We grow berries and table grapes on our own farms, and our pickers lose much of the day carrying fruit to the row end.
We want a battery-driven cart robot that follows a picker and carries the fruit. We will run the fleet and repair it in our own workshops.

1. We need 200 carts a year, at about 12,000 euros each.
2. It carries 227 kg. Four fruit crates of 600 x 400 mm stand side by side, on a loading surface at most 650 mm above the ground.
3. It tows 907 kg on firm, level ground. Our trailers have a 16 mm vertical coupling pin, and their starting and stopping jerks reach 1,800 N. Their drawbars adjust in height.
4. It drives at 8 km/h, and covers 16 km per charge with its payload on firm, level ground.
5. With its payload it drives on slopes of 15% in any direction, and holds there if power fails.
6. It is at most 1,550 mm long and 1,050 mm wide. Below 450 mm it is at most 800 mm wide, as our rows run between raised beds. It clears 100 mm.
7. It turns round within a circle of 2 m at the row end, and also works both ways along a row without turning.
8. It watches for people and obstacles in both directions. A touch anywhere across its width stops it, and each end has an emergency stop.
9. One without power can be pushed by hand on level ground.
10. It weighs at most 220 kg empty, for our tail lifts.
11. It is sealed to IP65 and works from -10 to 50 °C.
12. Batteries are changed in the field without tools, or charged on board from the mains within 5 hours.
13. Our workshops exchange a wheel, a drive, a damaged end or the electronics with hand tools and no welding.

**Design reasoning**

**What the rows ask of the drive**

1. *Loads.* I allow 190 kg for the cart. With the payload it is 417 kg, or 4,090 N. I take rolling resistance as 5% of weight.
   - Trailer on the level: (417 + 907) x 9.81 x 0.05 = 650 N.
   - 15% slope with payload: 607 N of gravity and about 200 N of rolling, so 810 N.
   - One wheel carries about 1,000 N, or 2,045 N when the cart stands on two diagonal wheels.

2. *Four driven wheels, steered by speed difference.* Two driven wheels with castors would have half the weight for grip. At a grip of 0.4 that is about 810 N, which leaves nothing on the slope. Steered wheels need room to swing between the beds, and more joints to repair. The price of skid steering is scrub. With a track of 598 mm, a wheelbase of 500 mm and a scrub coefficient of 0.6, turning on the spot takes 91 N m of scrub per wheel, and 9 N m of rolling. A wheelbase of 700 mm would take 128 N m of scrub.

3. *Upright motors with worm gears.* Between side plate and tyre there are 104 mm. A motor lying along the axle is 218 mm long with its cap; standing up, it is 92 mm across and fits. The 25:1 worm stage turns the corner, at about 80% efficiency.
   - Rated: 930 W at 3,000 rpm is 2.96 N m; x 25 x 0.8 = 59 N m per wheel, or 1,326 N for four on 356 mm tyres.
   - Peak: 110 N m for 10 s, against 100 for the turn on level ground.
   - Speed: 120 rpm gives 2.24 m/s.

4. *Brakes closed by springs.* Each 2.5 N m brake holds 62 N m at its wheel; the slope asks for 27. Worm friction raises the stopping torque to about 80 N m, so the four give 1,800 N. More would pitch the loaded cart forward. A lever on each gearbox uncouples its wheel for pushing, and a switch on it bars driving until it is back.

**A steel tube around the batteries**

5. *Two standard batteries in series.* 16 km takes 205 N x 16,000 m = 0.91 kWh at the wheels, and about 1.6 kWh from the pack after drive losses and electronics. One 1.28 kWh battery is too small; two give 2.56 kWh. Group 31 batteries can be replaced anywhere, unlike a special pack; ours have 100 W heaters, as their cells take no charge below 0 °C. Each slides out of its own end behind a bar with two knobs.

6. *Closed chassis.* Two diagonal wheels twist it by 2,045 N x 0.299 m = 612 N m. Floor, 5 mm side plates and a 3 mm bay roof form a tube with a shear flow of about 5 N/mm, on average under 5 MPa at the roof's narrowest place. An open trough would have to take this by warping.

7. *Drives on spigots.* Each gearbox hangs on a 5 mm post by two 18.9 mm spigots, 73 mm apart. On two diagonal wheels the moment is 2,045 N x 140 mm = 286 N m, and scrub can add 1,227 N x 205 mm = 251 N m. With the direct loads that puts 8 kN on a spigot: 29 MPa in shear and 85 MPa on the hole. Six M6 screws clamp it.

**Ends that can be hit and replaced**

8. *Bolted ends.* Welding bumper and sensors to the chassis would save joints, but a blow would scrap the frame. Each end is a welded 3 mm carrier on two tray rails, held by four M6 screws.

9. *Contact.* A pressure-sensitive edge 918 mm long crosses each end in an aluminium rail. The rail overhangs its last screws, so a block behind each end lands on the tray after 1 mm and passes a corner push into its side wall.

10. *Sight.* Each end has two stereo cameras whose views cross, set 30 degrees inward in a hollow V. The windows lie at least 30 mm behind the bumper's nose. The housing's flat back seats on the carrier and sets their aim.

**Dry electronics under a lift-off tray**

11. *One box.* It sits on rubber mounts between batteries and tray, out of reach of knocks. Motor leads end in plugs on its end walls; leads from the end carriers sag 16 mm before their glands, so water drips off. Both controllers sit on a finned sink that closes a window in the wall. Each draws at most 100 A, so with about 10 A for the electronics the pack's 210 A stay below its 240 A plugs.

12. *Braking energy.* A full or freezing battery refuses charge. Two 0.75 ohm resistors at 30 V then take 2 x 1.2 kW.

13. *Tray.* Inside it is 908 x 1,214 mm, for crates covering 800 x 1,200. Eight 20 mm aluminium tubes carry them. Even as a free overhang of 273 mm beyond the rail, a tube has only 15 MPa under its share of the payload.

**Making 200 a year**

At this number and price, press tools and casting dies have too few pieces to pay for them.
- Chassis, rails and carriers: S355 sheet, laser-cut, folded and, except for the bolted rails, welded; then powder coated. Tabs in slots set the chassis square. Post holes for the spigots are reamed after welding.
- Tray and box: 5052 sheet, cut, folded and welded.
- Camera housings: milled 6061, as their faces set the aim.
- Hubs: turned and broached C45.
- Bumper rails, blocks, slats and heat sink: sawn profile.
- Battery guides: PP and HDPE, adjustable to the battery.
- Gaskets: foam, from three rule dies.
- Camera windows: laser-cut acrylic. Interface board for lamps, fan and buttons: FR4, from a board line.
- Bought: gear motors, wheels, batteries, chargers, controllers, computer, cameras, safety relay, edges, lamps, screen and antennas.

**Assembly**

1. Weld and coat the chassis; fit battery guides, hitch, resistors, chargers and gear motors.
2. Lower in the box, fit the equipped plate and heat sink, and push on the motor plugs.
3. Bolt on rails, then the finished end carriers with their shims.
4. Connect the leads and close the lid.
5. Fit hubs, wheels, batteries and tray.

For service, four ring screws free the tray. A drive comes off after its wheel and hub, with six screws and two plugs.

**Against the brief**

1. Price: not costed. Sheet work, standard batteries and the lack of moulds serve it; a priced parts list has to be set against the 12,000 euros before release.
2. Payload and crates: met by calculation; the crates stand at 568 mm.
3. Towing: met, 650 of 1,326 N. The hitch has about 5 MPa beside its hole at 1,800 N.
4. Range: met by calculation, 1.6 of 2.56 kWh, to be tested. Speed: not shown. 2.24 m/s is 8.05 km/h, and tyres that sink 2 mm under load lose that margin; the gear motors need a slightly higher speed at the same torque.
5. Slope: met by calculation, 810 of 1,326 N, and the brakes hold. Standing, it tips in no direction until its centre of gravity is 250 / 0.15 = 1,670 mm up. A turn on the spot there is missed: it takes 91 + 9 + 27 = 127 N m at a wheel, against a peak of 110. It needs gear motors, controllers and motor plugs with a higher peak, which may add weight. With full batteries the resistors last for an estimated 290 m of descent; then the cart slows to 0.6 m/s.
6. Size: met. 1,389 x 918 mm, 704 mm over the tyres, 121 mm clear under the hitch screws.
7. Turning: the circle is met, 1,665 mm across the corners. The torque is in doubt: 100 of 110 N m on level ground leaves little for a scrub coefficient that is assumed and has to be measured on soil. The stronger drives asked for under 5 must cover it. It drives alike both ways.
8. Following and sight: to be tested. Emergency stops: met, one in the button station at each end. Touch: missed for objects lower than the edge, which begins 553 mm above the ground; only the cameras guard against those. A second edge, at most 800 mm wide, must cross each end low down ahead of the tyres, above the 100 mm of clearance, and let batteries and drawbar pass. The edge's 55 mm stop a loaded cart from 0.7 m/s at best, and from about 0.4 m/s with the trailer; faster hits can bend a bumper. Tall objects can also meet the stop buttons or, after 14.5 mm, the rear antenna. The cart relies on its cameras to slow first. Cameras can miss a person, so a safety-rated outdoor scanner at each end must slow the cart to what the edge can stop; its price has to be worked out. Neither these nor the other changes asked for are in the model that follows yet; all of them hold up its release.
9. Pushing: met with the four levers open, on level ground only; rolling takes about 93 N empty and 205 N loaded.
10. Mass: met by calculation, about 190 kg; the changes asked for must stay within the 30 kg that are left.
11. IP65: to be tested for box, cameras, batteries and drives; missed at the battery plugs, which are only sheltered; sealed ones for 210 A that part by hand must replace them, and whether any fit the 28 mm beside a battery has to be checked. Temperature: to be tested for driving, and for charging below 0 °C, which the batteries' heaters allow. Many such batteries refuse charge above about 45 °C, so their supplier has to confirm 50 °C.
12. Battery change: met without tools, by two knobs and a plug for each 11.5 kg battery. Charging: met above 0 °C, 100 Ah at 26 A is 3.9 hours. From -10 °C it is open: 4.8 hours by calculation, with an estimated heat loss and without the taper at the end of the charge. Stronger chargers must make room for both, to be tested. Warming a battery to 5 °C takes 11.5 kg x 1 kJ/(kg K) x 15 K = 173 kJ, or 0.6 hours at 100 W with about 15 W lost on the way. Keeping both warm then takes about 60 W, which leaves 23.8 A for the cells, or 4.2 hours.
13. Repair: met. Four bolts free a wheel, six screws and two plugs a drive, four screws and its leads an end; the electronics are screwed in.

Weak spots: with a load stacked high, a full emergency stop can lift the rear wheels. Weaker brake springs must prevent that together with a greatest stacking height, worked out and marked on the cart, as holding the slope on two diagonal wheels takes 54 of their 62 N m each; the edge then stops the cart from lower speeds only. The bumper corners need a tray of this size in place. In the worst case of decision 7 a motor's 25 mm shaft seat, taken alone, bends at 333 N m / 1,534 mm3 = 217 MPa before its notches, which the supplier has to confirm. Strength needs a proof test on the first cart.

design.py (build123d, millimetres) builds the pieces and their assembly, and ends with product, the parts list, where each made piece names the folder of its shop programs. Its other words: bodies: what moves as one, the first standing still; joins: how the copies of a body hold; joints: a tree, each at 0 in the pose drawn; couples: gears, screws, belts and cables; rolls: how it runs on the floor; cables: drawn only; order: each copy with the way it comes from, and how far; show: about six seconds of the product at work; along: threaded on before the wire is fixed; carries: the load of its use; yearly: how many are made in a year; spec: the ratings, loads, sizes and flows of such a product; drives: what moves each axis; tools: tool points with their payload; unit: two parts of one bought reducer or screw. Part 1 of 4:

FILE: design.py
"""The front is toward -y, the cart's left side toward +x."""
import math

from build123d import *


# Sizes in x and y are distances from the cart's middle, sizes in z heights above the ground.
# Pieces that come in pairs are drawn at the front or on the left, and turned half round for the other place.
SHEATHED, HEAVY, FEED, LEAD, SLIM, THIN = 12, 10, 8.5, 5.5, 4.5, 4  # cables: 3 x 6 mm2 in a sheath, 35 mm2 or three loose cores of 6 mm2, 25 mm2, 4 mm2 or several cores, USB or coax, a pair
CLEAR = {3: 3.4, 4: 4.5, 5: 5.5, 6: 6.6, 8: 9, 10: 11}  # clearance holes for screws
CLINCH_HOLE = {4: 5.4, 5: 6.4, 6: 8.7}  # for clinch nuts, where the sheet is thinner than the screw
STANDOFF_HOLE, WIDE_HOLE, SET_HOLE = 4.2, 6.5, 7  # M3 clinch standoff, M5 in a long row, M4 with 1.5 of adjustment each way
WIDE_WASHER = (4.3, 12, 1.6)  # DIN 7349 M4
SEALING_WASHER = {3: (3.2, 7, 1), 4: (4.3, 10, 1), 6: (6.4, 25, 1.5)}  # steel with a bonded rubber lip, drawn as one plain ring

# Wheels and gear motors
TRACK, WHEELBASE = 598, 500
TYRE_D, TYRE_W, RIM_D = 356, 106, 152  # 14 x 4.50-6
LUGS, LUG_W, LUG_H, LUG_ANGLE, LUG_PHASE = 16, 24, 11, 45, 2
AXLE_Z = TYRE_D / 2
RIM_WEB, RIM_W = 6, 36
BOLT_CIRCLE, WHEEL_BOLT = 101.6, 10  # four on 4 inches
HUB_D, HUB_L, HUB_FLANGE_D, HUB_FLANGE_T, HUB_FILLET = 48, 53, 126, 10, 4
PILOT_D, PILOT_L, PILOT_ROOT, HUB_CHAMFER = 50, 8, 0.5, 1
SHAFT_D, JOURNAL_D, SHAFT_THREAD = 25, 35, 16
KEY_W, KEY_H, KEY_L, KEYWAY_TO = 8, 7, 40, 15.8  # DIN 6885 key for a shaft of 25
HUB_WASHER_D, HUB_WASHER_T = 40, 6  # DIN 7349
HUB_X = TRACK / 2 - RIM_WEB / 2
MOTOR_X, MOTOR_D, CAP_D = 192, 92, 80
CENTRES, RATIO, WORM_D = 50, 25, 20  # worm stage: module 1.6, two starts, lead angle 9 degrees
CASE_IN, CASE_OUT, CASE_BELOW, CASE_BELLY = 46, 42, 38, 47  # from the worm's plane and from the axle
CASE_TOP, MOTOR_FOOT, MOTOR_TOP, CAP_TOP = 93, 100, 276, 318  # above the axle
STACK_FROM, STACK_L, ROTOR_D, ROTOR_SHAFT = 143, 90, 51, 15
OUTPUT_BEARING, WORM_BEARING, ROTOR_BEARING = (35, 62, 18), (15, 35, 11.75), (15, 35, 11)  # taper rollers 32007 and 30202, balls 6202
OUTPUT_SEATS, WORM_SEATS, ROTOR_SEATS = (-41, 17), (-40, 32), (103, 262)
SEAL_D, SEAL_W, SEAL_AT, BRAKE_H = 52, 7, 35, 22
OUTLET_L, POWER_OUTLET_Z, SIGNAL_Z = 8, 310, 475  # the motor's two lead outlets face its post
SEAL_BOSS, CASE_SCREW_CIRCLE, CASE_SCREW_HEAD = (60, 3), 76, (8.5, 5)  # round the output: across, high
GEARBOX_HOLES = [(x, 146.5 + 59 * row) for x in (182, 223) for row in range(3)]
SPIGOTS, SPIGOT_D, SPIGOT_PLAY = [(159, 168), (159, 241)], 19, 0.1  # they locate the gearbox on its post, and take the shear
LEVER_X, LEVER_Y, LEVER_L, SPINDLE_D, SPINDLE_L = -28, 96, 60, 10, 30  # the freewheel lever, from the worm's plane and from the axle
LEVER_ARM, SWITCH_X, SWITCH_BODY, SWITCH_PLUNGER, SWITCH_LEAD = (14, 5), -2, (20, 13, 11), 2, 3.5  # the switch that the lever presses in its driving place

# Chassis
T, SIDE_T = 4, 5
BASE_Z, FLOOR_Z, SIDE_TOP, TOWER_TOP = 131, 134, 376, 535
SIDE_X, NOSE_Y = 142, 375
INNER_X, DECK_Z = SIDE_X - SIDE_T, FLOOR_Z + T
POST_Y, POST_X, POST_TOP_X, POST_KNEE = 315, 230, 178, 384
TOWER_Y, NOTCH_W, NOTCH_Z = 305, 24, 243
PANEL_Z, PANEL_TOP, PANEL_FLANGE = 288, 466, 28
PANEL_PLAY = 0.6  # a side, between the panel's flanges and the side plates; the weld fills it
PANEL_SEAT = NOSE_Y - 2 * T + math.sqrt(T ** 2 - (T - PANEL_PLAY) ** 2)  # the side plates' corners seat in the panel's bends, which centres it
FINGER_Y, FINGER_W, FINGER_H = 44, 42, 30
CABLE_TIE_Y, CABLE_TIE_Z = (-245, -12, 117, 245), (347, 361)
MOUTH_X, MOUTH_TOP, LIP_X, LIP_Z, LIP_L = 123, 366, 96, 362, 30
KNOB_X, KNOB_Z, KNOB_D, KNOB_THREAD_L, BAR_H, BAR_T = 129, 306, 27, 20, 64, 3
WELD_NUT_HOLE, WELD_NUT_COLLAR = 8, 0.75  # a DIN 929 M6 weld nut centres itself in this hole by its collar
BULKHEAD_Y, BULKHEAD_Z, BULKHEAD_TOP, BULKHEAD_FLANGE, BULKHEAD_LIP, TIE_Y = 230, 314.5, 358.5, 40, 22, 222
ROOF_T, ROOF_LAP, ROOF_TAB_Y, ROOF_TAB, ROOF_SLOT, ROOF_WINDOW, ROOF_RELIEF = 3, 7, 160, 20, 3.5, (130, 110), 40  # the roof of the battery bay
ROOF_Y, ROOF_Z = BULKHEAD_Y - BULKHEAD_FLANGE + ROOF_LAP, BULKHEAD_TOP - T - ROOF_T
STOP_Y, STOP_X, STOP_H, PAD_X, PAD_Z, PAD, PAD_T = 37, 100, 60, 60, 172, 40, 12
STOP_HOLES = [(-PAD_X, 0), (PAD_X, 0)]  # pins hold the stop to the floor while it is tacked
TAB_L, TAB_PLAY = 4.5, 0.2  # tabs in the side plates' slots set the chassis square; they are plug welded
FLOOR_TAB_Y, FLOOR_TAB, BULKHEAD_TAB, TIE_TABS, TIE_TAB, POST_TABS, POST_TAB = 230, 40, 20, (262, 334), 20, (205, 455), 30
RUNNER_X, RUNNER_W, RUNNER_H, RUNNER_L, RUNNER_LEAD, RUNNER_TIP = 119, 20, 10, 740, 55, 2
RUNNER_HOLES, DRIVER_HOLE = (-270, -90, 90, 270), 8
KEEPER_L, KEEPER_H, KEEPER_T, KEEPER_X, KEEPER_Z, KEEPER_HOLE_Z, KEEPER_LEAD = 200, 35, 20, 80, 311.5, 336, (14, 8)
HITCH_T, HITCH_PIN_Y, HITCH_HOLE = 8, 425, 21  # a 16 mm hitch pin tilts 23 degrees in it
HITCH_ROWS, TIP_ROOM = (240, 300), 12  # its screws come from below, and their tips stand in holes of the runners
HITCH_HOLES = [(x, y) for x in (-RUNNER_X, RUNNER_X) for y in HITCH_ROWS]

# Batteries and chargers
BATTERY_W, BATTERY_L, BATTERY_H = 217, 330, 173  # BCI group 31, on its side
TERMINAL_Y, TERMINAL_Z, TERMINAL_D = (300, 90), 250, 18  # plus and minus
PLUG_W, PLUG_H, PLUG_Z, PLUG_Y = 20.5, 46.4, 178, (386, 334, 282)  # size SB120: nose, mating face, tail
PLUG_X, PLUG_POLE = INNER_X - PLUG_W / 2, 11
WIRE_ENTRY, PLUG_PULL = (11, 10), 30  # across and deep in each half's tail; the leads' loop lets the plug come out so far
SOCKET_HOLES = [(323 - y, PLUG_Z) for y in (0, 20.6)]  # in the rib between the poles
CLEAT_Y, CLEAT_L, CLEAT_BORE = 140, 14, 10
CHARGER_L, CHARGER_H, CHARGER_D, CHARGER_Y, CHARGER_Z = 200, 80, 60, -32, 302
CHARGER_HOLES = [(y, z) for y in (-107, 107) for z in (-28, 28)]
RESISTOR, RESISTOR_Y, RESISTOR_LEAD_Z = (184, 60, 30), 332, 390  # a braking resistor on each tower tie
RESISTOR_HOLES = [(x, y) for x in (-103, 103) for y in (-18, 18)]

# Tray and rails
TRAY_W, TRAY_L, TRAY_H, TRAY_Z, TRAY_T, SEAM_GAP = 914, 1220, 57, 545, 3, 0.2
LEDGE_SIDE, LEDGE_END, SPINE_X, WING_X, WING_Y, SPINE_Y = 51, 35, 180, 250, 310, 400
SLATS, SLAT_PITCH, SLAT, SLAT_WALL, SLAT_CORNER = 8, 139, 20, 2, 2.5
SLAT_L = TRAY_W - 4 * TRAY_T
RING_X, RING_Y, RING_THREAD_L, SPARE_Y = 160, 380, 12, 495
RAIL_X, RAIL_END, RAIL_FLANGE_X, RAIL_Z, RAIL_WAIST_Z = INNER_X - T, 604, 178, 486, 502
RAIL_HOLES = [(y, z) for y in (-334, 334) for z in (430, 518)]
CARRIER_HOLES = [(592, 498), (592, 524)]
GROMMET_HOLE, GROMMET_Y, GROMMET_Z = 25, 530, 512

# End carriers
C = 3
BEAM_X, BEAM_Y, BEAM_TOP, BEAM_BACK = 344, 621, 578, 575
BEAM_Z = TRAY_Z - C
TIE_SLOTS, TIE_Z = (82, 164, 246, 328), 554
DROP_X, DROP_W = 104, 24  # leads come down between beam and tray where the pod's bracket stiffens the beam
FACE_Y = BEAM_Y + C  # the uprights' outer face
BUMPER_Z, BUMPER_H, BUMPER_L, BUMPER_NOSE = 566, 26, 918, 694.5
TRACK_D, TRACK_BACK, TRACK_WALL, TRACK_MOUTH = 15, 2.5, 2, 14  # the bumper's C rail
BUMPER_PITCH = 80
EDGE_SCREW_X, EDGE_FOOT = 400, 8  # a screw at each end pins the edge's foot in its rail
BLOCK_X, BLOCK_L, BLOCK_H, BLOCK_GAP, BLOCK_LEAD, BLOCK_PITCH = 434, 44, 20, 1, (3, 6), 24  # it backs the rail's end against the tray's corner
BLOCK_T, BLOCK_HOLES = FACE_Y - TRAY_L / 2 - BLOCK_GAP, [way * BLOCK_X + k * BLOCK_PITCH / 2 for way in (-1, 1) for k in (-1, 1)]
BUTTON_X, BUTTON_Z, BUTTON_BOX = 263, 612, (142, 42, 62)
BUTTONS = {"black": -27, "white": 3, "stop": 33}
BUTTON_HOLE = 22.3  # IEC 60947-5-1
BUTTON_BOX_HOLES = [(x, z) for x in (-57, 57) for z in (-24, 24)]
BUMPER_HOLES = [x + k * BUMPER_PITCH / 2 for x in (-BUTTON_X, 0, BUTTON_X) for k in (-1, 1)]
PACKER_Z, UPRIGHT_X = 556, 61
SCREEN_W, SCREEN_H, SCREEN_D, SCREEN_Z, SCREEN_PLUG_X = 210, 130, 36, 653, 80
PICTURE_W, PICTURE_H, PICTURE_UP = 154, 87, 3
VESA_HOLES = [(x, z) for x in (-37.5, 37.5) for z in (-37.5, 37.5)]  # VESA 75
ANTENNA_Z, ANTENNA_Y, ANTENNA_PLATE_X, CELLULAR_X, DOME_X, ANTENNA_STUD, ANTENNA_STUD_L = 655, 647, 145, 62, -104, 16, 24
CELLULAR_L, CELLULAR_W, DOME_D, DOME_H = 166, 54, 66, 46
LAMP_X, LAMP_Y, LAMP_Z, LAMP_PITCH, LAMP_W, LAMP_H = 285, 606, 510, 49, 70, 35
LAMP_BRACKET_W, LAMP_SHELF_Z, LAMP_SHELF_Y = 105, 485, 645
WEB_Y, SHELF_Z, SHELF_X, SHELF_TIP, SHELF_NOTCH, EAR_Y = 575, 474, 130, 668, 606, 640
SHIM_T, SHIM_W, SHIM_H = 1, 20, 44  # takes up coats and scatter between rail and ear; 0.5 and 1.5 are cut too, to choose from
EAR_X = RAIL_X - SHIM_T  # the pod bracket's outside
CAMERA_GROMMET_X, SADDLE_Y, SADDLE_H = 44, 606, 12
WEB_GROMMETS = (-DROP_X, -CAMERA_GROMMET_X, CAMERA_GROMMET_X, DROP_X)

# Camera pod: s runs along a face from the apex, depth goes in behind it
POD_Y, POD_Z, POD_ANGLE, POD_L, POD_DEPTH, POD_H = 600, 506, 30, 129, 32, 44
POD_STEP, POD_END_H, POD_CORNER = 110, 31, 6.5
POD_BACK = POD_Y - WEB_Y  # the flat back seats on the bracket's web, which sets the cameras' aim
LUG_X, LUG_T, LUG_BACK, LUG_HOLE_Y, LUG_HOLE_Z, LUG_TAP = EAR_X - C - 0.5, 10, 14, 22.5, 7, 15
CAMERA_L, CAMERA_H, CAMERA_S, CAMERA_PITCH, CAMERA_TAP = 90, 25, 80, 45, 4  # RealSense D435: its screws go in 3 deep
POCKET_S, POCKET_L, POCKET_H, POCKET_DEPTH = 70, 112, 26, 28  # with room for an angled USB-C plug at the camera's inner end
EXIT_S, EXIT_D = 25, 16  # the hole passes the lead's straight USB-C plug
LENSES = [(48, 12), (69, 15), (98, 12), (113, 8)]  # imager, projector, imager, colour imager
FACE_T, FACE_H, FACE_FOLD, FACE_FROM = 2, 46, 9, 12
GASKET_T, GASKET_GAP, GASKET_FROM, WINDOW_L, WINDOW_T = 2, 1.4, 11, 88, 2
FACE_HOLES = [(s, z) for s in (24, 96) for z in (-18, 18)]
FACE_TAP, FACE_DRILL = 7, 10  # depths

# Electronics box
BOX_X, BOX_Y, BOX_Z, BOX_TOP, BOX_T, WALL_T = 128, 270, 375, 526, 2, 3
FRAME_T, FRAME_W, LID_GASKET_T, LID_GAP, LID_T = 6, 18, 3, 2, 2
LID_SPACER = (4.3, 8, LID_GAP)  # the screws clamp through these rings, so the foam gives a third
LID_Z = BOX_TOP + FRAME_T + LID_GAP
LID_HOLES = [(x, 87 * k) for x in (-119, 119) for k in range(-3, 4)] + [(0, -261), (0, 261)]
MOUNTS, MOUNT_H, MOUNT_STUD, MOUNT_TAP = [(x, y) for x in (-92, 92) for y in (-205, 205)], 15, 10, 8
GLAND = {12: (15, 20, LEAD), 20: (24, 26, HEAVY), 25: (29, 28, SLIM)}  # thread: across flats, height, and the bore of its seal, closed on the lead
GLAND_THREAD_L, TRIPLE_R = 10, 6
GLAND_Z, MULTI_X, SINGLE_X = 492, 85, 40
SOCKET_X, POWER_Z, FEEDBACK_Z, RESISTOR_GLAND_X = 48, 428, 464, 111  # the motors' plugs and the resistors' glands, behind the end panels
COUPLING = {25: (26, 34, 24, 40), 12: (12, 17, 20, 28)}  # panel thread: socket's barrel, plug's ring, its cable's axis off the wall, its outlet's length
BARREL_L = 12
BATTERY_GLANDS = [(-18, -20), (18, -20), (-18, 20), (18, 20)]
SIDE_GLAND_Z, CHARGE_GLAND_Y, FAN_GLAND_Y = 418, (60, -146), 146  # one charger on the left, the other and the fan on the right
ISOLATOR_Y, ISOLATOR_Z, ISOLATOR_NECK, ISOLATOR_L, ISOLATOR_BEZEL = -10, 472, 40, 50, 8
SINK_Z, SINK_L, SINK_W, SINK_T, FINS, FIN_PITCH, FIN_T, FIN_H = 440, 264, 120, 10, 11, 9, 2, 29  # it closes a window in the right wall
SINK_X, SINK_WINDOW = BOX_X + LID_GAP, (240, 92)
SINK_TAP, SINK_DRILL = 6.2, 7.5  # depths of the controllers' holes, which stay blind and so keep the box sealed
COVER_HOLES, SINK_HOLES = ([(x, y) for x in (-at, at) for y in (-53, 53)] for at in (120, 40))
STUD_L, PILLAR_L = 20, 30
FAN, FAN_T, FAN_PITCH = 120, 25, 105
COVER_W, COVER_H, COVER_T = 132, 124, 2
COVER_D = FAN_T + COVER_T
PLATE_X, PLATE_Y, PLATE_T = 108, 250, 6
PLATE_Z = BOX_Z + BOX_T + PLATE_T
FOOT_T, PORT_H = 3, 3
UNITS = {  # place on the equipment plate, body, screw holes, terminals on top; the controllers stand on the heat sink instead
    "controller": ((59, 0), (92, 84, 36), [(x, y) for x in (-52, 52) for y in (-30, 30)], {
        "plus": (-28, 30), "torque off": (0, 30), "minus": (28, 30), "motor 1": (-22, 4), "motor 2": (22, 4), "direction": (0, 14), "resistor": (0, -8),
        "feedback 1": (-36, -26), "can in": (-11, -26), "can out": (11, -26), "feedback 2": (36, -26)}),
    "router": ((0, -225), (44, 44, 28), [(-28, 0), (28, 0)], {"cellular": (-12, 10), "gnss": (12, 10), "network": (0, -12)}),
    "computer": ((0, -148), (176, 96, 42), [(x, y) for x in (-95, 95) for y in (-28, 28)], {
        "camera 1": (-80, -30), "video": (-40, -30), "screen": (40, -30), "camera 2": (80, -30), "camera 3": (80, 30), "network": (40, 30), "can": (-10, 30), "power": (-40, 30), "camera 4": (-80, 30)}),
    "fuse": ((52, -68), (76, 34, 26), [(-45, 0), (45, 0)], {"in": (25, 0), "out": (-25, 0)}),
    "fuse box": ((42, 68), (88, 44, 26), [(-51, 0), (51, 0)], {
        "minus": (36, 0), "battery": (14, -12), "switched": (14, 12), "relay": (-6, -12), "converter": (-6, 12), "charger 1": (-28, 12), "charger 2": (-28, -12)}),
    "converter": ((-25, 122), (72, 44, 30), [(-43, 0), (43, 0)], {"in": (24, 10), "computer": (-10, -10), "board": (0, 10)}),
    "contactor": ((68, 122), (50, 48, 48), [(-32, 0), (32, 0)], {"in": (-13, -4), "out": (13, -4), "coil and mirror": (0, 15)}),
    "relay": ((72, 175), (44, 44, 36), [(-28, 0), (28, 0)], {
        "edge 1": (-14, -14), "supply": (0, -14), "torque off": (14, -14), "board": (-14, 0), "brakes": (14, 0), "edge 2": (-14, 14), "contactor": (14, 14),
        "direction": (0, 0), "levers": (0, 14)})}
BOARD_W, BOARD_L, BOARD_T, BOARD_X, BOARD_Y, STANDOFF_L = 120, 90, 1.6, -24, 198, 12
BOARD_Z = PLATE_Z - PLATE_T + STANDOFF_L
BOARD_HOLES = [(x, y) for x in (-55, 0, 55) for y in (-40, 40)]
BOARD_PLUGS = {"supply": (-42, -36), "interlock": (-28, -36), "lamp 1": (-14, -36), "lamp 2": (14, -36), "buttons 1": (36, -36),
               "fan": (-42, 36), "lamp 4": (-28, 36), "lamp 3": (-14, 36), "can": (14, 36), "buttons 2": (36, 36), "relay": (52, 0)}

X, Y, Z = Vector(1, 0, 0), Vector(0, 1, 0), Vector(0, 0, 1)
ZERO = Vector(0, 0, 0)
UP = (Align.CENTER, Align.CENTER, Align.MIN)
CUT = Mode.SUBTRACT

# Each piece's own origin, in the cart
SIDE_AT, FLOOR_AT, PANEL_AT = Vector(INNER_X, 0, BASE_Z), Vector(0, 0, FLOOR_Z), Vector(0, -NOSE_Y, PANEL_Z)
POST_AT, BULKHEAD_AT = Vector(SIDE_X, -POST_Y, BASE_Z), Vector(0, -BULKHEAD_Y, BULKHEAD_Z)
HITCH_AT, RAIL_AT = Vector(0, HITCH_PIN_Y, FLOOR_Z - HITCH_T), Vector(RAIL_X, 0, TRAY_Z)
BEAM_AT, UPRIGHT_AT = Vector(0, -BEAM_Y, BEAM_Z), Vector(0, -BEAM_Y, BUMPER_Z)
LAMP_AT, BRACKET_AT, POD_AT = Vector(0, -LAMP_Y, LAMP_Z), Vector(0, -WEB_Y, POD_Z), Vector(0, -POD_Y, POD_Z)
BOX_AT, WALL_AT = Vector(0, 0, BOX_Z), Vector(0, -BOX_Y, BOX_Z)
BATTERY_AT = Vector(0, -NOSE_Y, DECK_Z)


# Sketch planes and features that the pieces share

def front(y, origin=ZERO):
    """A sketch in x and z, which is extruded toward -y."""
    return Plane(Y * y - origin, x_dir=X, z_dir=-Y)


def side(x, origin=ZERO):
    """A sketch in y and z, which is extruded toward +x."""
    return Plane(X * x - origin, x_dir=Y, z_dir=X)


def level(z, origin=ZERO):
    """A sketch in x and y, which is extruded upward."""
    return Plane(Z * z - origin)


def outline(*corners, mode=Mode.ADD):
    """A polygon in the open sketch; a corner's third number is its radius."""
    face = Face(Wire.make_polygon([corner[:2] for corner in corners]))
    for corner in corners:
        if len(corner) == 3:
            face = face.fillet_2d(corner[2], [face.vertices().sort_by_distance((*corner[:2], 0))[0]])
    add(face, mode=mode)


def both_sides(*half):
    """Half an outline, followed by its mirror image."""
    return [*half, *[(-corner[0], *corner[1:]) for corner in half[::-1] if corner[0]]]


def mirrored(*points):
    return [(way * a, b) for a, b in points for way in (-1, 1)]


def holes(points, d):
    with Locations(*points):
        Circle(d / 2, mode=CUT)


def oblongs(points, width, height, mode=Mode.ADD):
    with Locations(*points):
        Rectangle(width, height, mode=mode)


def bend(start, end, leg_a, leg_b, t, origin=ZERO):
    """A square bend along an outer corner, with an inside radius of one thickness; its legs begin 2 t from the corner."""
    with BuildSketch(Plane(Vector(start) + (leg_a + leg_b) * 2 * t - origin, x_dir=-leg_a, z_dir=leg_a.cross(leg_b))) as corner:
        Circle(2 * t)
        Circle(t, mode=CUT)
        Rectangle(2 * t, 2 * t, align=Align.MIN, mode=Mode.INTERSECT)
    run = Vector(end) - Vector(start)
    extrude(corner.sketch, run.length, dir=run.normalized())


def turned(*corners, axis=Axis.Z, mode=Mode.ADD):
    """A profile of (radius, z) revolved about z, or of (x, radius) about x."""
    with BuildSketch(Plane.XZ) as profile:
        outline(*corners)
    revolve(profile.sketch, axis, mode=mode)


def rod(plane, points, d, length, mode=Mode.ADD):
    """Round bosses on a plane, or round holes into it."""
    with BuildSketch(plane) as circles:
        with Locations(*points):
            Circle(d / 2)
    extrude(circles.sketch, length, mode=mode)


def hexagon(plane, flats, length, mode=Mode.ADD):
    with BuildSketch(plane) as six:
        RegularPolygon(flats / 2, 6, major_radius=False)
    extrude(six.sketch, length, mode=mode)


HERE = [(0, 0)]


# Chassis: 4 mm steel between sides and posts of 5 mm, welded

TAB_X, TIE_TOP, BULKHEAD_MID = INNER_X + TAB_L, LIP_Z + 2 * T, (BULKHEAD_Z + BULKHEAD_TOP) / 2
BAY_SCREWS = [*SOCKET_HOLES, (CLEAT_Y, PLUG_Z)]


def make_side_plate():
    with BuildPart() as plate:
        with BuildSketch(side(INNER_X, SIDE_AT)):
            outline(*both_sides((NOSE_Y, BASE_Z, 3), (NOSE_Y, PANEL_Z - T, 3), (PANEL_SEAT, PANEL_Z - T, 2), (PANEL_SEAT, TOWER_TOP, 8), (TOWER_Y, TOWER_TOP, 8),
                                (TOWER_Y, NOTCH_Z, 10), (TOWER_Y - NOTCH_W, NOTCH_Z, 10), (TOWER_Y - NOTCH_W, SIDE_TOP, 8)))
            with Locations((FINGER_Y, SIDE_TOP)):  # finger notch under the box
                RectangleRounded(FINGER_W, 2 * FINGER_H, 5, mode=CUT)
            holes(RAIL_HOLES, CLEAR[8])
            holes(mirrored((334, 339), (334, 395)), CLEAR[6])  # for attachments
            holes([(y, z) for y in CABLE_TIE_Y for z in CABLE_TIE_Z], 5.2)  # for cable ties
            holes(BAY_SCREWS, 4)
            holes([(-y, z) for y, z in BAY_SCREWS], DRIVER_HOLE)  # for a driver to the other side's socket and cleat
            holes([(CHARGER_Y + y, CHARGER_Z + z) for y, z in CHARGER_HOLES], 5)
            oblongs(mirrored((FLOOR_TAB_Y, BASE_Z)), FLOOR_TAB + TAB_PLAY, 2 * (DECK_Z - BASE_Z), CUT)
            oblongs(mirrored((BULKHEAD_Y - T / 2, BULKHEAD_MID)), T + TAB_PLAY, BULKHEAD_TAB + TAB_PLAY, CUT)
            oblongs(mirrored((ROOF_TAB_Y, ROOF_Z + ROOF_SLOT / 2)), ROOF_TAB + TAB_PLAY, ROOF_SLOT + TAB_PLAY, CUT)
            oblongs(mirrored(*[(y, TIE_TOP - T / 2) for y in TIE_TABS]), TIE_TAB + TAB_PLAY, T + TAB_PLAY, CUT)
            oblongs(mirrored(*[(POST_Y - SIDE_T / 2, z) for z in POST_TABS]), SIDE_T + TAB_PLAY, POST_TAB + TAB_PLAY, CUT)
        extrude(amount=SIDE_T)
    return plate.part


def make_floor():
    with BuildPart() as floor:
        with BuildSketch():
            Rectangle(2 * INNER_X, 2 * NOSE_Y)
            oblongs([(0, -FLOOR_TAB_Y), (0, FLOOR_TAB_Y)], 2 * TAB_X, FLOOR_TAB)
            holes(STOP_HOLES, 6)
            holes(mirrored(*[(RUNNER_X, y) for y in RUNNER_HOLES]), 4)
            holes([(x, way * y) for x, y in HITCH_HOLES for way in (-1, 1)], 8)  # the hitch fits either end
            with GridLocations(140, 130, 2, 4):  # drains
                SlotOverall(40, 10, rotation=90, mode=CUT)
        extrude(amount=T)
    return floor.part


def make_end_panel():
    relief, inside = LIP_Z + 3.5 * T, SIDE_X + PANEL_PLAY
    with BuildPart() as panel:
        with BuildSketch(front(T - NOSE_Y, PANEL_AT)):
            outline(*both_sides((LIP_X, LIP_Z + 2 * T), (LIP_X, relief, 1.5), (LIP_X + T, relief, 1.5), (LIP_X + T, MOUTH_TOP, 2), (MOUTH_X, MOUTH_TOP, 4),
                                (MOUTH_X, PANEL_Z, 4), (inside - T, PANEL_Z), (inside - T, PANEL_TOP)))
            holes(mirrored((KNOB_X, KNOB_Z)), WELD_NUT_HOLE)
        extrude(amount=T)
        for way in (-1, 1):  # flanges that wrap the side plates
            corner = way * (inside + T)
            bend((corner, -NOSE_Y, PANEL_Z), (corner, -NOSE_Y, PANEL_TOP), X * -way, Y, T, PANEL_AT)
            with BuildSketch(side(corner, PANEL_AT)):
                outline((2 * T - NOSE_Y, PANEL_Z), (PANEL_FLANGE - NOSE_Y, PANEL_Z, 4), (PANEL_FLANGE - NOSE_Y, PANEL_TOP, 4), (2 * T - NOSE_Y, PANEL_TOP))
            extrude(amount=-way * T)
        bend((-LIP_X, -NOSE_Y, LIP_Z), (LIP_X, -NOSE_Y, LIP_Z), Z, Y, T, PANEL_AT)
        with BuildSketch(level(LIP_Z, PANEL_AT)):
            outline(*both_sides((LIP_X, 2 * T - NOSE_Y), (LIP_X, LIP_L - NOSE_Y, 5)))
        extrude(amount=T)
    return panel.part


def make_left_post():
    toe = -POST_Y - SIDE_T
    with BuildPart() as post:
        with BuildSketch(front(SIDE_T - POST_Y, POST_AT)):
            outline((SIDE_X, BASE_Z + 2 * SIDE_T), (POST_X, BASE_Z + 2 * SIDE_T), (POST_X, POST_KNEE, 20), (POST_TOP_X, TOWER_TOP, 6), (SIDE_X, TOWER_TOP))
            oblongs([(SIDE_X, z) for z in POST_TABS], 2 * TAB_L, POST_TAB)
            holes(GEARBOX_HOLES, CLEAR[6])
            holes(SPIGOTS, SPIGOT_D)
            holes([(167, 510), (167, 472.5), (167, 435), (192, 435), (223, 235), (223, 176)], 6)  # for attachments and outriggers
            holes([(182, 334)], 19.5)
            holes([(182, 334 + z) for z in (-24.5, 24.5)], 3)  # for a panel socket
        extrude(amount=SIDE_T)
        bend((SIDE_X, SIDE_T - POST_Y, BASE_Z), (POST_X, SIDE_T - POST_Y, BASE_Z), Z, -Y, SIDE_T, POST_AT)
        with BuildSketch(level(BASE_Z, POST_AT)):  # the foot braces the post against the side plate
            outline((SIDE_X, toe), (SIDE_X, 3 - NOSE_Y), (SIDE_X + 10, 3 - NOSE_Y, 5), (POST_X, toe - 16, 5), (POST_X, toe))
        extrude(amount=SIDE_T)
    return post.part


def make_right_post():
    with BuildPart() as post:
        add(mirror(make_left_post(), Plane.YZ, mode=Mode.PRIVATE))
    return post.part


def make_bulkhead():  # ties the sides together, and carries the box and a battery keeper
    with BuildPart() as channel:
        with BuildSketch(front(T - BULKHEAD_Y, BULKHEAD_AT)):
            outline(*both_sides((INNER_X, BULKHEAD_Z + 2 * T), (INNER_X, BULKHEAD_TOP - 2 * T)))
            oblongs([(0, BULKHEAD_MID)], 2 * TAB_X, BULKHEAD_TAB)
            holes(mirrored((KEEPER_X, KEEPER_HOLE_Z)), 4)
        extrude(amount=T)
        for z, way, flange in ((BULKHEAD_Z, 1, BULKHEAD_LIP), (BULKHEAD_TOP, -1, BULKHEAD_FLANGE)):
            bend((-INNER_X, -BULKHEAD_Y, z), (INNER_X, -BULKHEAD_Y, z), Z * way, Y, T, BULKHEAD_AT)
            with BuildSketch(level(z, BULKHEAD_AT)):
                outline(*both_sides((INNER_X, 2 * T - BULKHEAD_Y), (INNER_X, flange - BULKHEAD_Y)))
            extrude(amount=way * T)
        rod(level(BULKHEAD_TOP, BULKHEAD_AT), [(x, y) for x, y in MOUNTS if y < 0], CLINCH_HOLE[6], -T, CUT)
    return channel.part


def make_bay_roof():  # closes floor and sides to a tube, which takes the twist of rough ground; it laps under the bulkheads' flanges
    with BuildPart() as roof:
        with BuildSketch():
            Rectangle(2 * INNER_X, 2 * ROOF_Y)
            oblongs([(0, -ROOF_TAB_Y), (0, ROOF_TAB_Y)], 2 * TAB_X, ROOF_TAB)
            RectangleRounded(*ROOF_WINDOW, 25, mode=CUT)  # for the batteries' glands and leads
            holes(mirrored(*[(RUNNER_X, y) for y in RUNNER_HOLES[1:3]]), 12)  # for a driver to the runners' screws
            with Locations((INNER_X, FINGER_Y), (-INNER_X, -FINGER_Y)):
                RectangleRounded(2 * ROOF_RELIEF, FINGER_W, 15, mode=CUT)
            holes([(way * INNER_X, way * y) for way in (-1, 1) for y in CABLE_TIE_Y[1:3]], 16)  # for cable ties, and to drain it
        extrude(amount=ROOF_T)
    return roof.part


def make_tower_tie():  # joins post to post, bridges the notches against twisting, and carries and cools a braking resistor
    with BuildPart() as tie:
        with BuildSketch():
            Rectangle(2 * INNER_X, NOSE_Y - 2 * T - TIE_Y, align=(Align.CENTER, Align.MAX))
            oblongs([(0, TIE_Y - y) for y in TIE_TABS], 2 * TAB_X, TIE_TAB)
            holes(mirrored((RUNNER_X, TIE_Y + RUNNER_HOLES[0])), 12)  # for a driver to the runners' screws
            holes([(x, TIE_Y - RESISTOR_Y + y) for x, y in RESISTOR_HOLES], 4)
        extrude(amount=T)
    return tie.part


def make_battery_stop():
    with BuildPart() as stop:
        Box(2 * STOP_X, 2 * (STOP_Y - 2 * T), T, align=UP)
        rod(level(0), STOP_HOLES, 6, T, CUT)
        for way in (-1, 1):
            bend((-STOP_X, way * STOP_Y, 0), (STOP_X, way * STOP_Y, 0), Y * -way, Z, T)
            with BuildSketch(front(way * STOP_Y)):
                outline(*both_sides((STOP_X, 2 * T), (STOP_X, STOP_H, 10)))
            extrude(amount=way * T)
    return stop.part


def make_battery_runner():  # is set to the batteries' width; its tapered ends lead them in
    half, end = RUNNER_W / 2, RUNNER_L / 2
    with BuildPart() as runner:
        with BuildSketch():
            tip = [(-half, end - RUNNER_LEAD, 20), (half - RUNNER_TIP, end), (half, end)]
            outline(*tip, *[(x, -y, *r) for x, y, *r in tip[::-1]])
            holes([(0, y) for y in RUNNER_HOLES], SET_HOLE)
            holes([(0, way * y) for y in HITCH_ROWS for way in (-1, 1)], TIP_ROOM)
        extrude(amount=RUNNER_H)
    return runner.part


KEEPER_SECTION = [(0, 0), (0, KEEPER_H), (-KEEPER_T, KEEPER_H), (-KEEPER_T, KEEPER_LEAD[1]), (KEEPER_LEAD[0] - KEEPER_T, 0)]


def make_battery_keeper():  # is set just clear of the battery's top, and stops it from jumping; its bevel leads it in
    with BuildPart() as keeper:
        with BuildSketch(Plane.YZ):
            outline(*KEEPER_SECTION)
        extrude(amount=KEEPER_L / 2, both=True)
        rod(front(0), mirrored((KEEPER_X, KEEPER_HOLE_Z - KEEPER_Z)), SET_HOLE, KEEPER_T, CUT)
    return keeper.part


def make_retainer_bar():
    tip, neck, shoulder = KNOB_X + KNOB_D / 2, KNOB_D / 2 - 1, 103
    with BuildPart() as bar:
        with BuildSketch(Plane.XZ):
            outline(*both_sides((shoulder, -BAR_H / 2, 30), (KNOB_X - 2, -neck, 4), (tip, -neck, 12), (tip, neck, 12), (KNOB_X - 2, neck, 4), (shoulder, BAR_H / 2, 30)))
            holes(mirrored((KNOB_X, 0)), 7)
        extrude(amount=BAR_T)
    return bar.part


def make_hitch_plate():
    edge = INNER_X - 3
    with BuildPart() as hitch:
        with BuildSketch(level(FLOOR_Z - HITCH_T, HITCH_AT)):
            outline(*both_sides((edge, HITCH_ROWS[0] - 16, 8), (edge, NOSE_Y - 8, 8), (45, NOSE_Y + 8, 30), (26, HITCH_PIN_Y + 28, 22)))
            holes(HITCH_HOLES, CLEAR[8])
            holes(mirrored((RUNNER_X, RUNNER_HOLES[-1])), CLEAR[8])  # room for the tips of the runners' screws
            holes([(0, HITCH_PIN_Y)], HITCH_HOLE)
        extrude(amount=HITCH_T)
    return hitch.part


# Tray and its rails

def make_tray_rail():  # a carrier stops against the flange's end and the toe: they set its pitch, and the flange takes the bumper's push
    top, tab_y, tab_z = TRAY_Z - 2 * T, RAIL_HOLES[-1][0], RAIL_HOLES[0][1] - 18
    with BuildPart() as rail:
        with BuildSketch(side(RAIL_X, RAIL_AT)):
            outline(*both_sides((tab_y - 60, RAIL_WAIST_Z, 20), (tab_y - 20, RAIL_Z - 10, 20), (tab_y - 20, tab_z, 12), (tab_y + 22, tab_z, 12), (tab_y + 22, RAIL_Z, 12),
                                (RAIL_END - 30, RAIL_Z, 8), (RAIL_END - 16, SHELF_Z - 3, 4), (RAIL_END, SHELF_Z - 3, 2), (RAIL_END, top, 5)))
            holes(RAIL_HOLES, CLEAR[8])
            holes(mirrored(*CARRIER_HOLES), 7)
            holes(mirrored((GROMMET_Y, GROMMET_Z)), GROMMET_HOLE)
        extrude(amount=T)
        bend((RAIL_X, -BEAM_BACK, TRAY_Z), (RAIL_X, BEAM_BACK, TRAY_Z), -Z, X, T, RAIL_AT)
        with BuildSketch(level(TRAY_Z - T, RAIL_AT)):
            outline((INNER_X + T, -BEAM_BACK), (RAIL_FLANGE_X, -BEAM_BACK, 5), (RAIL_FLANGE_X, BEAM_BACK, 5), (INNER_X + T, BEAM_BACK))
            holes([(RING_X, -RING_Y), (RING_X, RING_Y)], CLINCH_HOLE[6])
            holes([(RING_X, -SPARE_Y), (RING_X, SPARE_Y)], CLEAR[8])  # for other trays
        extrude(amount=T)
    return rail.part


def make_tray_pan():  # the end walls lap over the sides, and the four corners are welded with the slats
    t = TRAY_T
    flat_x, flat_y = TRAY_W / 2 - 2 * t, TRAY_L / 2 - 2 * t
    open_x, open_y = TRAY_W / 2 - LEDGE_SIDE, TRAY_L / 2 - LEDGE_END
    with BuildPart() as pan:
        with BuildSketch():
            Rectangle(2 * flat_x, 2 * flat_y)
            holes(mirrored((flat_x, -flat_y), (flat_x, flat_y)), 2 * t)  # corner reliefs, which drain the pan
            for way in (-1, 1):
                window = [(open_x, open_y, 20), (SPINE_X, open_y, 20), (SPINE_X, SPINE_Y, 10), (WING_X, WING_Y, 5)]
                outline(*[(way * x, y, r) for x, y, r in window], *[(way * x, -y, r) for x, y, r in window[::-1]], mode=CUT)
            holes(mirrored((RING_X, -RING_Y), (RING_X, RING_Y)), 9)
            holes(mirrored(*[(flat_x - 12, y) for y in (12 - flat_y, 0, flat_y - 12)]), 5)
        extrude(amount=t)
        for way in (-1, 1):
            bend((way * TRAY_W / 2, t - flat_y, 0), (way * TRAY_W / 2, flat_y - t, 0), X * -way, Z, t)
            with BuildSketch(side(way * TRAY_W / 2)):
                outline(*both_sides((flat_y - t, 2 * t), (flat_y - t, 3 * t), (flat_y + t - SEAM_GAP, 3 * t), (flat_y + t - SEAM_GAP, TRAY_H)))
            extrude(amount=-way * t)
            bend((t - flat_x, way * TRAY_L / 2, 0), (flat_x - t, way * TRAY_L / 2, 0), Y * -way, Z, t)
            with BuildSketch(front(way * TRAY_L / 2)):
                outline(*both_sides((flat_x - t, 2 * t), (flat_x - t, 3 * t), (TRAY_W / 2, 3 * t), (TRAY_W / 2, TRAY_H, 2)))
                holes([(x, 41) for x in (-165, 0, 165)], 9)
            extrude(amount=way * t)
    return pan.part


def make_slat():
    with BuildPart() as slat:
        with BuildSketch(Plane.YZ):
            RectangleRounded(SLAT, SLAT, SLAT_CORNER)
            RectangleRounded(SLAT - 2 * SLAT_WALL, SLAT - 2 * SLAT_WALL, SLAT_CORNER - SLAT_WALL, mode=CUT)
        extrude(amount=SLAT_L / 2, both=True)
    return slat.part


# End carriers: 3 mm steel, welded

def make_carrier_beam():
    heel = 2 * C - BEAM_Y
    with BuildPart() as beam:
        with BuildSketch(front(C - BEAM_Y, BEAM_AT)):
            outline(*both_sides((BEAM_X, BEAM_Z + 2 * C), (BEAM_X, BEAM_TOP, 4)))
            holes([(x, BUMPER_Z) for x in BUMPER_HOLES], CLINCH_HOLE[5])
            with Locations(*mirrored(*[(x, TIE_Z) for x in TIE_SLOTS])):
                RectangleRounded(10, 5, 1, mode=CUT)
        extrude(amount=C)
        cuts = [-BEAM_X, -DROP_X - DROP_W / 2, DROP_W / 2 - DROP_X, DROP_X - DROP_W / 2, DROP_X + DROP_W / 2, BEAM_X]
        for x0, x1 in zip(cuts[::2], cuts[1::2]):
            bend((x0, -BEAM_Y, BEAM_Z), (x1, -BEAM_Y, BEAM_Z), Z, Y, C, BEAM_AT)
        with BuildSketch(level(BEAM_Z, BEAM_AT)):  # the ledge that the tray lies on
            outline(*both_sides((cuts[3], heel), (cuts[3], heel + 8, 3), (cuts[4], heel + 8, 3), (cuts[4], heel), (BEAM_X, heel), (BEAM_X, -BEAM_BACK, 4),
                                (EAR_X - C, -BEAM_BACK, 3), (EAR_X - C, 11 - WEB_Y, 4)))
        extrude(amount=C)
    return beam.part


def make_lamp_bracket():
    half, back = LAMP_BRACKET_W / 2, C - LAMP_Y
    with BuildPart() as bracket:
        with BuildSketch(front(back, LAMP_AT)):
            outline(*both_sides((half, LAMP_SHELF_Z + 2 * C), (half, BEAM_Z)))
            holes(mirrored((LAMP_PITCH / 2, LAMP_Z)), CLINCH_HOLE[4])
            holes([(0, LAMP_Z)], 11)
        extrude(amount=C)
        bend((-half, back, LAMP_SHELF_Z), (half, back, LAMP_SHELF_Z), Z, -Y, C, LAMP_AT)
        with BuildSketch(level(LAMP_SHELF_Z, LAMP_AT)):  # the shelf guards the lamp
            outline(*both_sides((half, back - 2 * C), (half, -LAMP_SHELF_Y, 8)))
        extrude(amount=C)
    return bracket.part

def make_pod_bracket():
    back, flat_x = C - WEB_Y, EAR_X - 2 * C
    fold_x, low, high = flat_x - 4, SHELF_Z + 10, BEAM_Z - 4
    with BuildPart() as bracket:
        with BuildSketch(front(back, BRACKET_AT)):
            outline(*both_sides((fold_x, SHELF_Z + 2 * C), (fold_x, low, 2), (flat_x, low), (flat_x, high), (fold_x, high, 2), (fold_x, BEAM_Z),
                                (8, BEAM_Z), (8, BEAM_Z - SADDLE_H, 5)))
            holes([(x, POD_Z) for x in WEB_GROMMETS], GROMMET_HOLE)
        extrude(amount=C)
        for way in (-1, 1):  # ears: the rails outside, the pod inside
            bend((way * EAR_X, back, low), (way * EAR_X, back, high), X * -way, -Y, C, BRACKET_AT)
            with BuildSketch(side(way * EAR_X, BRACKET_AT)):
                outline((back - 2 * C, low), (-RAIL_END, low, 10), (-EAR_Y, POD_Z - 16, 10), (-EAR_Y, POD_Z + 16, 10), (-RAIL_END, high, 10), (back - 2 * C, high))
                holes([(-y, z) for y, z in CARRIER_HOLES], CLINCH_HOLE[6])
                holes([(-POD_Y - LUG_HOLE_Y, POD_Z + z) for z in (-LUG_HOLE_Z, LUG_HOLE_Z)], CLEAR[5])
            extrude(amount=-way * C)
        bend((-fold_x, back, SHELF_Z), (fold_x, back, SHELF_Z), Z, -Y, C, BRACKET_AT)
        with BuildSketch(level(SHELF_Z, BRACKET_AT)):  # the shelf guards the cameras, and is cut back out of their view
            outline(*both_sides((fold_x, back - 2 * C), (fold_x, -RAIL_END, 5), (INNER_X + 1, -RAIL_END, 1), (INNER_X + 1, -RAIL_END - 8, 4), (SHELF_X, -RAIL_END - 20, 10),
                                (SHELF_X, -SHELF_TIP, 6), (107, -SHELF_TIP, 10), (0, -SHELF_NOTCH, 10)))
        extrude(amount=C)
    return bracket.part


SHIM_Y, SHIM_Z = (sum(both) / 2 for both in zip(*CARRIER_HOLES))


def make_carrier_shim():
    with BuildPart() as shim:
        with BuildSketch():
            RectangleRounded(SHIM_W, SHIM_H, 3)
            holes([(0, z - SHIM_Z) for _, z in CARRIER_HOLES], 8)
        extrude(amount=SHIM_T)
    return shim.part


def bumper_holes():
    holes(mirrored((BUMPER_PITCH / 2, BUMPER_Z)), WIDE_HOLE)


def make_screen_upright():
    with BuildPart() as upright:
        with BuildSketch(front(-BEAM_Y, UPRIGHT_AT)):
            outline(*both_sides((UPRIGHT_X, BEAM_Z, 4), (UPRIGHT_X, SCREEN_Z + SCREEN_H / 2 - 2, 8)))
            bumper_holes()
            holes(mirrored((9, BEAM_Z + 7)), 4)  # for a cable tie
            holes([(x, SCREEN_Z + z) for x, z in VESA_HOLES], CLEAR[4])
        extrude(amount=C)
    return upright.part


def make_antenna_upright():
    root = -BEAM_Y - 2 * C
    with BuildPart() as upright:
        with BuildSketch(front(-BEAM_Y, UPRIGHT_AT)):
            outline(*both_sides((UPRIGHT_X, BEAM_Z, 4), (UPRIGHT_X, ANTENNA_Z - 2 * C)))
            bumper_holes()
            holes(mirrored((9, BEAM_Z + 7), (9, ANTENNA_Z - 22)), 4)  # for cable ties
        extrude(amount=C)
        bend((-UPRIGHT_X, -BEAM_Y, ANTENNA_Z), (UPRIGHT_X, -BEAM_Y, ANTENNA_Z), -Z, -Y, C, UPRIGHT_AT)
        with BuildSketch(level(ANTENNA_Z - C, UPRIGHT_AT)):
            outline(*both_sides((UPRIGHT_X, root), (UPRIGHT_X, root - 3, 2), (ANTENNA_PLATE_X, root - 3, 6), (ANTENNA_PLATE_X, -ANTENNA_Y - CELLULAR_W / 2, 16)))
            holes([(CELLULAR_X, -ANTENNA_Y), (DOME_X, -ANTENNA_Y)], ANTENNA_STUD + 0.5)
        extrude(amount=C)
    return upright.part


def make_button_upright():
    half = BUTTON_BOX[0] / 2
    with BuildPart() as upright:
        with BuildSketch(front(-BEAM_Y, UPRIGHT_AT)):
            outline(*both_sides((half, PACKER_Z, 4), (half, BUTTON_Z + 38, 6)))
            bumper_holes()
            holes([(x, BUTTON_Z + z) for x, z in BUTTON_BOX_HOLES], CLEAR[4])
        extrude(amount=C)
    return upright.part


def make_bumper_packer():
    with BuildPart() as packer:
        with BuildSketch(front(-BEAM_Y, UPRIGHT_AT)):
            outline(*both_sides((BUMPER_PITCH / 2 + 15, PACKER_Z, 4), (BUMPER_PITCH / 2 + 15, 2 * BUMPER_Z - PACKER_Z, 4)))
            bumper_holes()
        extrude(amount=C)
    return packer.part


def track_section():
    """The C rail that takes the safety edge's foot, as (y, z)."""
    half, inner = BUMPER_H / 2, BUMPER_H / 2 - TRACK_WALL
    top = [(0, half), (-TRACK_D, half), (-TRACK_D, TRACK_MOUTH / 2), (TRACK_WALL - TRACK_D, TRACK_MOUTH / 2), (TRACK_WALL - TRACK_D, inner), (-TRACK_BACK, inner)]
    return top + [(y, -z) for y, z in top[::-1]]


def make_bumper_rail():
    with BuildPart() as rail:
        with BuildSketch(Plane.YZ):
            outline(*track_section())
        extrude(amount=TRAY_W / 2, both=True)
        rod(front(0), [(x, 0) for x in BUMPER_HOLES], WIDE_HOLE, TRACK_BACK, CUT)
        rod(front(0), mirrored((EDGE_SCREW_X, 0)), 4, TRACK_BACK, CUT)
        rod(front(0), [(x, 0) for x in BLOCK_HOLES], CLEAR[4], TRACK_BACK, CUT)
    return rail.part


BLOCK_SECTION = [(0, -BLOCK_H / 2), (BLOCK_T, -BLOCK_H / 2), (BLOCK_T, BLOCK_H / 2 - BLOCK_LEAD[1]), (BLOCK_T - BLOCK_LEAD[0], BLOCK_H / 2), (0, BLOCK_H / 2)]


def make_corner_block():  # passes a push on the bumper's corner into the tray's side wall; its bevel leads the tray in
    with BuildPart() as block:
        with BuildSketch(Plane.YZ):
            outline(*BLOCK_SECTION)
        extrude(amount=BLOCK_L / 2, both=True)
        rod(front(0), mirrored((BLOCK_PITCH / 2, 0)), 4, -BLOCK_T, CUT)
    return block.part


# Camera pods

ALONG = Vector(math.cos(math.radians(POD_ANGLE)), -math.sin(math.radians(POD_ANGLE)), 0)
BEHIND = Vector(-ALONG.Y, ALONG.X, 0)
POD_FACE = Plane(ZERO, x_dir=ALONG, z_dir=-BEHIND)
POD_FACES = [Rot(0, 180, 0) * POD_FACE.location, POD_FACE.location]


def pod_point(s, depth):
    return tuple(ALONG * s + BEHIND * depth)[:2]


def pod_plan():
    """The housing from above: a hollow V with a lug at each end."""
    lug_in = LUG_X - LUG_T
    return both_sides((0, 0, POD_CORNER), pod_point(POD_L, 0), pod_point(POD_L, (LUG_X - POD_L * ALONG.X) / BEHIND.X), (LUG_X, -LUG_BACK, 3), (lug_in, -LUG_BACK, 3),
                      (*pod_point((lug_in - POD_DEPTH * BEHIND.X) / ALONG.X, POD_DEPTH), POD_CORNER), (*pod_point((POD_BACK - POD_DEPTH * BEHIND.Y) / ALONG.Y, POD_DEPTH), 10))


def make_pod_housing():
    with BuildPart() as housing:
        with BuildSketch():
            outline(*pod_plan())
        extrude(amount=POD_H / 2, both=True)
        for face in map(Plane, POD_FACES):
            with BuildSketch(face):  # the ends step in behind the face plate's round corners
                with Locations(*[(POD_STEP + 30, way * (POD_END_H / 2 + 5)) for way in (-1, 1)]):
                    Rectangle(60, 10)
            extrude(amount=-70, mode=CUT)
            with BuildSketch(face):
                with Locations((POCKET_S, 0)):
                    SlotOverall(POCKET_L, POCKET_H)
            extrude(amount=-POCKET_DEPTH, mode=CUT)
            with BuildSketch(face):  # the gasket's bed; the face plate seats on the lands beside it
                with Locations((GASKET_FROM + POD_L, 0)):
                    SlotOverall(2 * POD_L, POD_END_H)
            extrude(amount=-GASKET_GAP, mode=CUT)
            rod(face, FACE_HOLES, 3, -FACE_TAP, CUT)
            rod(face, FACE_HOLES, 2.5, -FACE_DRILL, CUT)
            rod(face, [(CAMERA_S + k * CAMERA_PITCH / 2, 0) for k in (-1, 1)], CLEAR[3], -POD_DEPTH, CUT)
            rod(face, [(EXIT_S, 0)], EXIT_D, -POD_DEPTH, CUT)
        for way in (-1, 1):
            rod(side(way * LUG_X), [(-LUG_HOLE_Y, z) for z in (-LUG_HOLE_Z, LUG_HOLE_Z)], 5, -way * LUG_TAP, CUT)
    return housing.part


def make_face_plate():
    mitre = FACE_T * math.tan(math.radians(POD_ANGLE / 2))
    back = both_sides((*pod_point(FACE_FOLD, 0), 2 * FACE_T), pod_point(FACE_FROM, 0))
    fore = both_sides((*pod_point(FACE_FOLD + mitre, -FACE_T), FACE_T), pod_point(FACE_FROM, -FACE_T))
    with BuildPart() as plate:
        with BuildSketch():  # the flat between its two folds
            outline(back[0], back[1], fore[1], fore[0], fore[3], fore[2], back[2], back[3])
        extrude(amount=FACE_H / 2, both=True)
        with BuildSketch(*map(Plane, POD_FACES)):
            outline((FACE_FROM, -FACE_H / 2), (POD_L + 1, -FACE_H / 2, 12), (POD_L + 1, FACE_H / 2, 12), (FACE_FROM, FACE_H / 2))
            holes(FACE_HOLES, CLEAR[3])
            for (s0, d0), (s1, d1) in (LENSES[:2], LENSES[2:]):  # two lenses share each waisted window
                holes([(s0, 0)], d0 + 4)
                holes([(s1, 0)], d1 + 4)
                with Locations(((s0 + s1) / 2, 0)):
                    Rectangle(s1 - s0, 9, mode=CUT)
        extrude(amount=FACE_T)
    return plate.part


def gasket_outline():
    edge = POD_END_H / 2 - 0.2
    half = [(GASKET_FROM + 0.5, edge, 15), (POD_L, edge, 3)]
    return half + [(s, -z, r) for s, z, r in half[::-1]]


def make_pod_gasket():
    with BuildPart() as gasket:
        with BuildSketch():
            outline(*gasket_outline())
            with Locations((POCKET_S, 0)):
                SlotOverall(POCKET_L, POCKET_H, mode=CUT)
        extrude(amount=GASKET_T)
    return gasket.part


def make_camera_window():
    with BuildPart() as pane:
        with BuildSketch():
            SlotOverall(WINDOW_L, CAMERA_H)
        extrude(amount=WINDOW_T)
    return pane.part


def make_stereo_camera():
    with BuildPart() as camera:
        with BuildSketch():
            SlotOverall(CAMERA_L, CAMERA_H)
        extrude(amount=CAMERA_H)
        for s, d in LENSES:
            with BuildSketch(level(CAMERA_H)):  # a barrel in its recess
                with Locations((s - CAMERA_S, 0)):
                    Circle(d / 2)
                    Circle(d / 2 - 1.5, mode=CUT)
                    Circle(d / 6)
            extrude(amount=-1.5, mode=CUT)
        rod(level(0), mirrored((CAMERA_PITCH / 2, 0)), 3, CAMERA_TAP, CUT)
        with BuildSketch(level(4)):  # the angled plug of its lead is drawn with it
            with Locations((EXIT_S - CAMERA_S + 4, 0)):
                RectangleRounded(18, 12, 3)
        extrude(amount=8)
    return camera.part


# Wheels

def make_hub():
    bore, edge, c = SHAFT_D / 2, HUB_FLANGE_D / 2, HUB_CHAMFER
    with BuildPart() as hub:
        turned((bore + c, -HUB_L), (HUB_D / 2 - c, -HUB_L), (HUB_D / 2, c - HUB_L), (HUB_D / 2, -HUB_FLANGE_T, HUB_FILLET), (edge - c, -HUB_FLANGE_T), (edge, c - HUB_FLANGE_T),
               (edge, -c), (edge - c, 0), (PILOT_D / 2, 0, PILOT_ROOT), (PILOT_D / 2, PILOT_L - c), (PILOT_D / 2 - c, PILOT_L), (bore, PILOT_L), (bore, c - HUB_L))
        with BuildSketch(level(-HUB_L)):
            Rectangle(KEYWAY_TO, KEY_W, align=(Align.MIN, Align.CENTER))
        extrude(amount=HUB_L + PILOT_L, mode=CUT)
        rod(level(0), WHEEL_BOLTS, WHEEL_BOLT, -HUB_FLANGE_T, CUT)
    return hub.part


WHEEL_BOLTS = [tuple((X * BOLT_CIRCLE / 2).rotate(Axis.Z, 45 + 90 * k))[:2] for k in range(4)]


def make_rim():  # its two pressed halves are drawn as one, as are the tyre and its filling
    seat, web = RIM_D / 2, RIM_WEB / 2
    half = [(PILOT_D / 2 + 0.15, web), (seat - 12, web, 4), (seat - 6, RIM_W / 2, 2), (seat, RIM_W / 2)]
    with BuildPart() as rim:
        turned(*half, *[(r, -z, *k) for r, z, *k in half[::-1]])
        rod(level(-web), WHEEL_BOLTS, CLEAR[10], RIM_WEB, CUT)
        rod(level(-web), HERE, PILOT_D + 2, 1, CUT)
    return rim.part


def tyre_section(radius, half, shoulder):
    """The section of a tyre, as (x, radius): its tread is crowned about the wheel's centre."""
    edge = math.sqrt(radius ** 2 - half ** 2)
    with BuildSketch() as section:
        with BuildLine():
            crown = ThreePointArc((-half, edge), (0, radius), (half, edge))
            Polyline(crown @ 1, (half, RIM_D / 2), (-half, RIM_D / 2), crown @ 0)
        make_face()
        if shoulder:
            fillet(section.vertices().group_by(Axis.Y)[1], shoulder)
            fillet(section.vertices().group_by(Axis.Y)[0], 8)
    return section.sketch


def make_lug(way, turn):
    """One bar of the chevron, so many degrees round from the top; it runs from the middle out over one shoulder."""
    run = Vector(way * math.cos(math.radians(LUG_ANGLE)), math.sin(math.radians(LUG_ANGLE)))
    across, tip = Vector(way * run.Y, -way * run.X) * LUG_W, Vector(0, -14)
    with BuildPart() as lug:
        with BuildSketch(Plane(Rot(turn, 0, 0)).offset(AXLE_Z - 48)):
            outline(*[(p.X, p.Y) for p in (tip, tip + across, tip + across + run * 80, tip + run * 80)])
        extrude(amount=50)
        revolve(Rot(turn, 0, 0) * tyre_section(AXLE_Z, TYRE_W / 2 - 1, 0), Axis.X, mode=Mode.INTERSECT)
    return lug.part


def make_tyre():
    with BuildPart() as tyre:
        revolve(tyre_section(AXLE_Z - LUG_H, TYRE_W / 2, 20), Axis.X)
        add([make_lug(way, LUG_PHASE + 360 / LUGS * (k + (way + 1) / 4)) for way in (-1, 1) for k in range(LUGS)])
    return tyre.part


def make_key():
    with BuildPart() as key:
        with BuildSketch():
            SlotOverall(KEY_L, KEY_W)
        extrude(amount=KEY_H)
    return key.part


# The bought gear motor, part by part: the origin lies on the axle, in the plane of the worm

CASE_FACE = WHEELBASE / 2 - POST_Y + SIDE_T
CASE_HOLES = [(x - MOTOR_X, z - AXLE_Z) for x, z in GEARBOX_HOLES]
SHOULDER = HUB_X - HUB_L - MOTOR_X
THREAD_FROM = HUB_X + PILOT_L - 1 - MOTOR_X
SHAFT_END = THREAD_FROM + 29
KEY_AT = Vector(SHOULDER + 8 + KEY_L / 2, 0, SHAFT_D / 2 - 4)


def make_left_gearbox_case():
    worm = [(0, CENTRES)]
    with BuildPart() as case:
        with BuildSketch(level(-CASE_BELOW)):
            outline((-CASE_IN, CASE_FACE, 3), (CASE_OUT, CASE_FACE, 3), (CASE_OUT, CENTRES + 42, 34), (-CASE_IN, CENTRES + 42, 34))
        extrude(amount=CASE_BELOW + CASE_TOP)
        rod(side(-CASE_IN), HERE, 2 * CASE_BELLY, CASE_IN + CASE_OUT)
        rod(side(CASE_OUT), HERE, *SEAL_BOSS)
        with BuildSketch(side(CASE_OUT)):  # the heads of its four case screws
            with PolarLocations(CASE_SCREW_CIRCLE / 2, 4, 45):
                Circle(CASE_SCREW_HEAD[0] / 2)
                RegularPolygon(2, 6, major_radius=False, mode=CUT)
        extrude(amount=CASE_SCREW_HEAD[1])
        rod(level(-CASE_BELOW), worm, 48, -7)
        rod(level(CASE_TOP), worm, MOTOR_D, MOTOR_FOOT - CASE_TOP)
        with BuildSketch(side(-22)):  # the oil room
            Circle(CASE_BELLY - 5)
            outline((-42, 0), (26, 0), (26, CASE_TOP - 6, 8), (-42, CASE_TOP - 6, 8))
        extrude(amount=38, mode=CUT)
        for x in OUTPUT_SEATS:
            rod(side(x), HERE, OUTPUT_BEARING[1], OUTPUT_BEARING[2], CUT)
        rod(side(OUTPUT_SEATS[0] - 2), HERE, SEAL_D, CASE_IN + CASE_OUT, CUT)
        rod(level(WORM_SEATS[0] - 2), worm, 30, MOTOR_FOOT - WORM_SEATS[0] + 2, CUT)
        for z in WORM_SEATS:
            rod(level(z), worm, WORM_BEARING[1], WORM_BEARING[2], CUT)
        rod(level(52), worm, 56, MOTOR_FOOT - 52, CUT)
        rod(front(CASE_FACE), CASE_HOLES, 6, -15, CUT)
        rod(front(CASE_FACE), [(x - MOTOR_X, z - AXLE_Z) for x, z in SPIGOTS], SPIGOT_D - SPIGOT_PLAY, SIDE_T)
        chamfer(case.faces().group_by(Axis.Y)[0].edges(), 0.8)
        rod(front(LEVER_Y), [(LEVER_X, 0)], 22, 16)
        rod(front(LEVER_Y), [(LEVER_X, 0)], SPINDLE_D, SPINDLE_L, CUT)
    return case.part
